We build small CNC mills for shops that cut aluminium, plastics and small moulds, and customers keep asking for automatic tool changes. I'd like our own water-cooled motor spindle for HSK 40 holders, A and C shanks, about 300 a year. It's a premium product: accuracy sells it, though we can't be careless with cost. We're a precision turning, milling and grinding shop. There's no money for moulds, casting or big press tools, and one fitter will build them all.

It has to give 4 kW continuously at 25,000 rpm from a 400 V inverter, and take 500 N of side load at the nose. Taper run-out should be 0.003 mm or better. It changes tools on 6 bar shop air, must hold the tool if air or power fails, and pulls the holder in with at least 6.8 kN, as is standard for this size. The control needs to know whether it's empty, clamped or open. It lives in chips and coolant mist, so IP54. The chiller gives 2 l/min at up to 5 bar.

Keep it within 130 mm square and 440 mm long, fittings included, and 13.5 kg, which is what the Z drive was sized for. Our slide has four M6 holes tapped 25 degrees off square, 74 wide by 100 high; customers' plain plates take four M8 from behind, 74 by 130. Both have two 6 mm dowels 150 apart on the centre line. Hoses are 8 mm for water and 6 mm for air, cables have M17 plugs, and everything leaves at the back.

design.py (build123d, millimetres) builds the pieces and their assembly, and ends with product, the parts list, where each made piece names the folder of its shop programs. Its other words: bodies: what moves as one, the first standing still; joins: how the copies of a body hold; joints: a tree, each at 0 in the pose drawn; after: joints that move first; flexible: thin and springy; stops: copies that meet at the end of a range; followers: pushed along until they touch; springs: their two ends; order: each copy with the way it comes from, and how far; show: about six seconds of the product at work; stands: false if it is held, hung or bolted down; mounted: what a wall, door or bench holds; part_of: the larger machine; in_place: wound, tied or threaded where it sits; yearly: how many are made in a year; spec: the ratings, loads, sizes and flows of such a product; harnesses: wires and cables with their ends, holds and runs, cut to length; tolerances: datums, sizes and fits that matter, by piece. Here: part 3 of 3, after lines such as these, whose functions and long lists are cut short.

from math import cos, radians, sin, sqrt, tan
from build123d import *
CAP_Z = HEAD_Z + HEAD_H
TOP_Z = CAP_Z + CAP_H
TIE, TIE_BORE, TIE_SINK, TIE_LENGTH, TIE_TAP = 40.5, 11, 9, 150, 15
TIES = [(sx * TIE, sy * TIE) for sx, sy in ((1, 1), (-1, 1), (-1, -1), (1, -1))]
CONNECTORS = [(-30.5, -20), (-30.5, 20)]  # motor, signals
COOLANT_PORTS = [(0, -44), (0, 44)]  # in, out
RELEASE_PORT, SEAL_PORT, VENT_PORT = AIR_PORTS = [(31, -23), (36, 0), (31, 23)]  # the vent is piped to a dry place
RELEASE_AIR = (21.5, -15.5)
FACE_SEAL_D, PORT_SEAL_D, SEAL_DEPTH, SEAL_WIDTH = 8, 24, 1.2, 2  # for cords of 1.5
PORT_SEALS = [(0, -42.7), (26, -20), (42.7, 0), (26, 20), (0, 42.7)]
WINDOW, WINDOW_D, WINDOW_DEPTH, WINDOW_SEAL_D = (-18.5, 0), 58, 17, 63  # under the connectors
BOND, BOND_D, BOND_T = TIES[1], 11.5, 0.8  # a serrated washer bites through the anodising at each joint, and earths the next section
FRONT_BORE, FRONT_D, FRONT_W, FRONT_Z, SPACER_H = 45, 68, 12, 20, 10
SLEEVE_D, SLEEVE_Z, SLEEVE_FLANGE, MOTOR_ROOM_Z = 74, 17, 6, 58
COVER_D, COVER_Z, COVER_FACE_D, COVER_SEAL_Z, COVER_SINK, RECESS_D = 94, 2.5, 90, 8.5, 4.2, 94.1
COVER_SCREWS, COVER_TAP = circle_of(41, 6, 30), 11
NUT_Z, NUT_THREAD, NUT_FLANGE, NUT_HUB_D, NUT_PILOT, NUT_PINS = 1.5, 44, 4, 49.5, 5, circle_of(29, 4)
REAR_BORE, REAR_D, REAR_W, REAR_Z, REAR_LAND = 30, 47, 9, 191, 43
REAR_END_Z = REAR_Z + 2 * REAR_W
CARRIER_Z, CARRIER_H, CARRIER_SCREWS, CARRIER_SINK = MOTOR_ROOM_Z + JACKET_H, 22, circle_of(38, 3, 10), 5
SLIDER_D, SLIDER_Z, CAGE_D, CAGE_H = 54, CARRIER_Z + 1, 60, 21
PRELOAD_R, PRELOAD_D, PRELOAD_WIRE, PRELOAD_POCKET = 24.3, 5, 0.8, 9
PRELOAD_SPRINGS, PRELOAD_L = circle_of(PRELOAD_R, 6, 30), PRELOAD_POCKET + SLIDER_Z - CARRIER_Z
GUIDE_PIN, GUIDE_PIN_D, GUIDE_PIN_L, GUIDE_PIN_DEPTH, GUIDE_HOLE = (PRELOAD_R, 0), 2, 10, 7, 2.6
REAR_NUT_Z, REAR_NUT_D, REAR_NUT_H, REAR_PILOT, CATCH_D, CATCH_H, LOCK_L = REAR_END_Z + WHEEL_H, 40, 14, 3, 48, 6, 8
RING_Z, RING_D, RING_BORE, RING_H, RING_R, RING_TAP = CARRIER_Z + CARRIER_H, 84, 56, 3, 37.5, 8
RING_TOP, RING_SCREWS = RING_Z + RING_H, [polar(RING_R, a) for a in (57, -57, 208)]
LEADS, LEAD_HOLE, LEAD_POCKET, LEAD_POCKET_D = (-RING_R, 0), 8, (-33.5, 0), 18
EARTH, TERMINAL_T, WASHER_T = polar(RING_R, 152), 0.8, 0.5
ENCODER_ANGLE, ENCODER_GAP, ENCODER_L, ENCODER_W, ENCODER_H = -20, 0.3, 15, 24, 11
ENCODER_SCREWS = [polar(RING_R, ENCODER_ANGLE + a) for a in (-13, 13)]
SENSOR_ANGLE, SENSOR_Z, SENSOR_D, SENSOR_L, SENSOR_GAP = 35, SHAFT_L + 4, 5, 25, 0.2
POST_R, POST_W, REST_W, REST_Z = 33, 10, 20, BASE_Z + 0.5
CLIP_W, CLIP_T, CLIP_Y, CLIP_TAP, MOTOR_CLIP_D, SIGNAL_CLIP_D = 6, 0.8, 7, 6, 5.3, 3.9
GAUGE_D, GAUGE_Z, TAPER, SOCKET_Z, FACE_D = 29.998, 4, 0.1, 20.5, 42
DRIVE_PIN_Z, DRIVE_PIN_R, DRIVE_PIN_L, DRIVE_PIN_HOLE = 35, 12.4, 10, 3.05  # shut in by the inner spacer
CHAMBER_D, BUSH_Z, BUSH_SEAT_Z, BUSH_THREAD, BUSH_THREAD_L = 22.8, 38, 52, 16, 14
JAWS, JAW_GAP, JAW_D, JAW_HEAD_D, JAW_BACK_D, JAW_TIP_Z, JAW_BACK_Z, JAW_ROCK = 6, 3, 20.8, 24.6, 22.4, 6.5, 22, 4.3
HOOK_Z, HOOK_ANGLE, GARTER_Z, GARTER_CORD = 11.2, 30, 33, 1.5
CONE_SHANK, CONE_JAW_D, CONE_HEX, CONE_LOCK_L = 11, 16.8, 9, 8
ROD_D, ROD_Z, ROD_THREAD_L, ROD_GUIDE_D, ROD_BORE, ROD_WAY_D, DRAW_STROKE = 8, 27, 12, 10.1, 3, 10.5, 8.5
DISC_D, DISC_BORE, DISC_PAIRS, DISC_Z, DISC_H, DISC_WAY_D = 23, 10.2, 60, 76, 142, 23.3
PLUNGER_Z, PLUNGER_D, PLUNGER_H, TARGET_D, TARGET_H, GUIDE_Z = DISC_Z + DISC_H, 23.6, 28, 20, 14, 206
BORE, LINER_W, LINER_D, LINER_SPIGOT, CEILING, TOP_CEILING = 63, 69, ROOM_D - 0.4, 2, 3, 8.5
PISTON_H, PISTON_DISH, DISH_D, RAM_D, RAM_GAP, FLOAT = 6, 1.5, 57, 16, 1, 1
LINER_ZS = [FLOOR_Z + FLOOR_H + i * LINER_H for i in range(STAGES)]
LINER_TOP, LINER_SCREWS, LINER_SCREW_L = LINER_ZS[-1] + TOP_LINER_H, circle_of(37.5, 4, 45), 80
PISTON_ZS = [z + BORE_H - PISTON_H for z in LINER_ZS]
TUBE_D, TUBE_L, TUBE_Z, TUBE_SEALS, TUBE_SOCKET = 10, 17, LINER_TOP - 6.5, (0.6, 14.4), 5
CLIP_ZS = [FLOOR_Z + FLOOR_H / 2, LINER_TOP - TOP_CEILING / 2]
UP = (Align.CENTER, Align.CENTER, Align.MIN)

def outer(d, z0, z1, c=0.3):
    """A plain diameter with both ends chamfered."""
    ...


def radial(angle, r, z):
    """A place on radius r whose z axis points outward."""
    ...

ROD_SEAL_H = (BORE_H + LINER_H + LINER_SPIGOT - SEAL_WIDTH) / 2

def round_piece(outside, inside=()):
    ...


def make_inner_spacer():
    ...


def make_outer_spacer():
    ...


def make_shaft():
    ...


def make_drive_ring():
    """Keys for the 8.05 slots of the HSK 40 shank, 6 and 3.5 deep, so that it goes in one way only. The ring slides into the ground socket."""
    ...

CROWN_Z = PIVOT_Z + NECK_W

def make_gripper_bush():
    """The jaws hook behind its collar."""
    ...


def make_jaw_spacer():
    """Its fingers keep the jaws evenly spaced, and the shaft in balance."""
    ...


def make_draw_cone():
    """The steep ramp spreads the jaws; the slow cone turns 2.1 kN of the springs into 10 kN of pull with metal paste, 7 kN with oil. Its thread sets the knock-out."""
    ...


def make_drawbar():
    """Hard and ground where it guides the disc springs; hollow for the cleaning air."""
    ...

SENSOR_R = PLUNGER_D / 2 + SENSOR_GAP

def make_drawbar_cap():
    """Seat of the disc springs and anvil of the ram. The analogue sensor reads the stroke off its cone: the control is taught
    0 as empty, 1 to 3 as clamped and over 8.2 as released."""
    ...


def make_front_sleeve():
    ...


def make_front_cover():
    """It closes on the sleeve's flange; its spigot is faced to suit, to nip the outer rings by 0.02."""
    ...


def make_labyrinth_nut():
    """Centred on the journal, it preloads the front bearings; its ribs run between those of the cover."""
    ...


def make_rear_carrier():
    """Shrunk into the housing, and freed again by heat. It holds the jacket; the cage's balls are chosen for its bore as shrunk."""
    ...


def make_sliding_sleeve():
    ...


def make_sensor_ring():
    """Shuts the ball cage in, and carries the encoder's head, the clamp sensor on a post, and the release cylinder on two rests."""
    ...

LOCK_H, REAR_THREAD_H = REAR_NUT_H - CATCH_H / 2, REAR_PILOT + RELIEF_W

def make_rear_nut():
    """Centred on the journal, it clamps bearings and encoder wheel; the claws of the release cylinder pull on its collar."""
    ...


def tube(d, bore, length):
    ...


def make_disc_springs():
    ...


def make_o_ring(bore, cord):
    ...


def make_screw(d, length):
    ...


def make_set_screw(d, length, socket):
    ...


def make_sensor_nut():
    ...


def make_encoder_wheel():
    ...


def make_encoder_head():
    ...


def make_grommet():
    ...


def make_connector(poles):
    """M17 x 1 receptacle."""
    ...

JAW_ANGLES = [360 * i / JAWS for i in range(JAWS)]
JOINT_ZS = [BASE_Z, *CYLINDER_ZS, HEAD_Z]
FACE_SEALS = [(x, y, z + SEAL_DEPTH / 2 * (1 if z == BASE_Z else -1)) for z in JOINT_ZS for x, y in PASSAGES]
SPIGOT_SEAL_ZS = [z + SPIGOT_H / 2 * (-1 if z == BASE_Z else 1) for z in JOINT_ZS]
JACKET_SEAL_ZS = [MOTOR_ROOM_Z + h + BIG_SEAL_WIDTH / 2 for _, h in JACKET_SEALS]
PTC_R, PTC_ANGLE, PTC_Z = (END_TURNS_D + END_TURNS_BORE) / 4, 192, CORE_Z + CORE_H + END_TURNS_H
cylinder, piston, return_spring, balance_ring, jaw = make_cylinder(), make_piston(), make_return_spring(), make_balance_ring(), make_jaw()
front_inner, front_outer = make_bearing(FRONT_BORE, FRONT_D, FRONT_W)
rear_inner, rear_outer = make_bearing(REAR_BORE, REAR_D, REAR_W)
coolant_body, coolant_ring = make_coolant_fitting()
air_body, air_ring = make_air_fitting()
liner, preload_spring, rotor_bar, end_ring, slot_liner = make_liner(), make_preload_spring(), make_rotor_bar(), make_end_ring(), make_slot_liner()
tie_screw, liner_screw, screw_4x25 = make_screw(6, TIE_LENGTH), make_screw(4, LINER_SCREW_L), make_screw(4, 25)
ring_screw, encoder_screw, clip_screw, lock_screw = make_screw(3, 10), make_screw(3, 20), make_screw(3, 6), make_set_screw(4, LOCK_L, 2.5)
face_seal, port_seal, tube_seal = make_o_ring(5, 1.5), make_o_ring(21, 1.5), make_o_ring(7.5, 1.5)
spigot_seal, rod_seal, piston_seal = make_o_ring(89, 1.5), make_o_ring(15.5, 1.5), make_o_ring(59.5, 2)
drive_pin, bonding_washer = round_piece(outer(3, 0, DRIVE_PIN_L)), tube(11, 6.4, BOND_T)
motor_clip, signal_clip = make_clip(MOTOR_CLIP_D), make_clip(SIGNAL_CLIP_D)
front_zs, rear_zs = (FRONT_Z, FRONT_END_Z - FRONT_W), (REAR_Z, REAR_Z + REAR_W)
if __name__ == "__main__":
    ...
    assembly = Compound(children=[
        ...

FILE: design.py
        Pos(0, 0, 0) * make_shaft(),  # Shaft
        Pos(0, 0, SOCKET_Z) * make_drive_ring(),  # Drive ring
        *[radial(a, DRIVE_PIN_R, DRIVE_PIN_Z) * drive_pin for a in (0, 180)],  # Drive pin
        Pos(0, 0, BUSH_Z) * make_gripper_bush(),  # Gripper bush
        Pos(0, 0, CROWN_Z) * make_jaw_spacer(),  # Jaw spacer
        *[Rot(0, 0, a) * jaw for a in JAW_ANGLES],  # Jaw
        Pos(0, 0, GARTER_Z) * make_o_ring(JAW_BACK_D - 2 * GARTER_CORD, GARTER_CORD),  # Garter spring
        Pos(0, 0, 0) * make_draw_cone(),  # Draw cone
        Pos(0, 0, ROD_Z - CONE_LOCK_L) * Rot(180, 0, 0) * make_set_screw(ROD_D, CONE_LOCK_L, CONE_LOCK_L),  # Cone lock screw
        Pos(0, 0, ROD_Z) * make_drawbar(),  # Drawbar
        Pos(0, 0, DISC_Z) * make_disc_springs(),  # Disc spring stack
        Pos(0, 0, PLUNGER_Z) * make_drawbar_cap(),  # Drawbar cap
        Pos(0, 0, SLEEVE_Z) * make_front_sleeve(),  # Front sleeve
        *[Pos(0, 0, z) * front_inner for z in front_zs],  # Front bearing inner ring
        *[Pos(0, 0, z) * front_outer for z in front_zs],  # Front bearing outer ring
        Pos(0, 0, FRONT_Z + FRONT_W) * make_inner_spacer(),  # Inner spacer
        Pos(0, 0, FRONT_Z + FRONT_W) * make_outer_spacer(),  # Outer spacer
        Pos(0, 0, COVER_Z) * make_front_cover(),  # Front cover
        Pos(0, 0, NUT_Z) * make_labyrinth_nut(),  # Labyrinth nut
        Pos(0, 0, CARRIER_Z) * make_rear_carrier(),  # Rear carrier
        Pos(0, 0, SLIDER_Z) * make_sliding_sleeve(),  # Sliding sleeve
        Pos(0, 0, CARRIER_Z + (CARRIER_H - CAGE_H) / 2) * tube(CAGE_D, SLIDER_D, CAGE_H),  # Ball cage
        *[Pos(x, y, CARRIER_Z - PRELOAD_POCKET) * preload_spring for x, y in PRELOAD_SPRINGS],  # Preload spring
        Pos(*GUIDE_PIN, CARRIER_Z - GUIDE_PIN_DEPTH) * round_piece(outer(GUIDE_PIN_D, 0, GUIDE_PIN_L)),  # Guide pin
        *[Pos(0, 0, z) * rear_inner for z in rear_zs],  # Rear bearing inner ring
        *[Pos(0, 0, z) * rear_outer for z in rear_zs],  # Rear bearing outer ring
        Pos(0, 0, REAR_END_Z) * make_encoder_wheel(),  # Encoder wheel
        Pos(0, 0, REAR_NUT_Z) * make_rear_nut(),  # Rear nut
        *[radial(a, REAR_BORE / 2 + LOCK_L, REAR_NUT_Z + LOCK_H) * lock_screw for a in (0, 180)],  # Lock screw
        Pos(0, 0, RING_Z) * make_sensor_ring(),  # Sensor ring
        Pos(0, 0, RING_TOP) * make_encoder_head(),  # Encoder head
        radial(SENSOR_ANGLE, SENSOR_R, SENSOR_Z) * round_piece(outer(SENSOR_D, 0, SENSOR_L)),  # Sensor
        radial(SENSOR_ANGLE, POST_R, SENSOR_Z) * make_sensor_nut(),  # Sensor nut
        Pos(*LEADS, RING_Z) * make_grommet(),  # Grommet
        *[Pos(-LINER_W / 2, 0, z) * Rot(0, 0, 180) * motor_clip for z in CLIP_ZS],  # Motor clip
        *[Pos(LINER_W / 2, 0, z) * signal_clip for z in CLIP_ZS],  # Signal clip
        Rot(0, 0, PTC_ANGLE) * Pos(PTC_R, 0, PTC_Z) * Box(6, 3, 2, align=UP),  # Winding PTC
        Pos(0, 0, JACKET_SEAL_ZS[0]) * make_o_ring(87.5, 2),  # Jacket nose O-ring FKM
        Pos(0, 0, JACKET_SEAL_ZS[1]) * make_o_ring(88.5, 2),  # Jacket O-ring FKM
        Pos(0, 0, COVER_SEAL_Z + SEAL_WIDTH / 2) * make_o_ring(91.5, 1.5),  # Cover O-ring FKM
        *[Pos(*place) * face_seal for place in FACE_SEALS],  # Passage O-ring FKM
        *[Pos(x, y, CAP_Z - SEAL_DEPTH / 2) * port_seal for x, y in PORT_SEALS],  # Port O-ring FKM
        Pos(*WINDOW, CAP_Z - SEAL_DEPTH / 2) * make_o_ring(WINDOW_SEAL_D, 1.5),  # Window O-ring FKM
        *[Pos(0, 0, z) * spigot_seal for z in SPIGOT_SEAL_ZS],  # Spigot O-ring FKM
        *[Pos(0, 0, z + ROD_SEAL_H + SEAL_WIDTH / 2) * rod_seal for z in LINER_ZS[:-1]],  # Rod O-ring FKM
        *[Pos(*RELEASE_AIR, TUBE_Z + h + SEAL_WIDTH / 2) * tube_seal for h in TUBE_SEALS],  # Tube O-ring FKM
        *[Pos(0, 0, z + PISTON_H / 2) * piston_seal for z in PISTON_ZS],  # Piston O-ring FKM
        *[Pos(x, y, TOP_Z - TIE_SINK) * tie_screw for x, y in TIES],  # Tie screw
        *[Pos(*BOND, z - BOND_T) * bonding_washer for z in (*JOINT_ZS, CAP_Z)],  # Bonding washer
        *[Pos(x, y, LINER_TOP) * liner_screw for x, y in LINER_SCREWS],  # Liner screw, thread lock
        *[Pos(x, y, COVER_Z + COVER_SINK) * Rot(180, 0, 0) * screw_4x25 for x, y in COVER_SCREWS],  # Cover screw, thread lock
        *[Pos(x, y, RING_Z - CARRIER_SINK) * screw_4x25 for x, y in CARRIER_SCREWS],  # Carrier screw, thread lock
        *[Pos(x, y, RING_TOP) * ring_screw for x, y in RING_SCREWS],  # Ring screw, thread lock
        *[Pos(x, y, RING_TOP + ENCODER_H) * encoder_screw for x, y in ENCODER_SCREWS],  # Encoder screw, thread lock
        *[radial(a, LINER_W / 2 + 2 * CLIP_T, z) * Pos(0, CLIP_Y) * clip_screw for a in (180, 0) for z in CLIP_ZS],  # Clip screw, thread lock
        Pos(*EARTH, RING_TOP + TERMINAL_T) * tube(9, 4.3, WASHER_T),  # Earth spring washer
        Pos(*EARTH, RING_TOP + TERMINAL_T + WASHER_T) * make_screw(4, 10),  # Earth screw
        Pos(*CONNECTORS[0], TOP_Z) * make_connector(9),  # Motor connector
        Pos(*CONNECTORS[1], TOP_Z) * make_connector(17),  # Signal connector
        *[Pos(x, y, TOP_Z) * coolant_body for x, y in COOLANT_PORTS],  # Coolant fitting
        *[Pos(x, y, TOP_Z) * coolant_ring for x, y in COOLANT_PORTS],  # Coolant release ring
        *[Pos(x, y, TOP_Z) * air_body for x, y in AIR_PORTS],  # Air fitting
        *[Pos(x, y, TOP_Z) * air_ring for x, y in AIR_PORTS],  # Air release ring
    ])
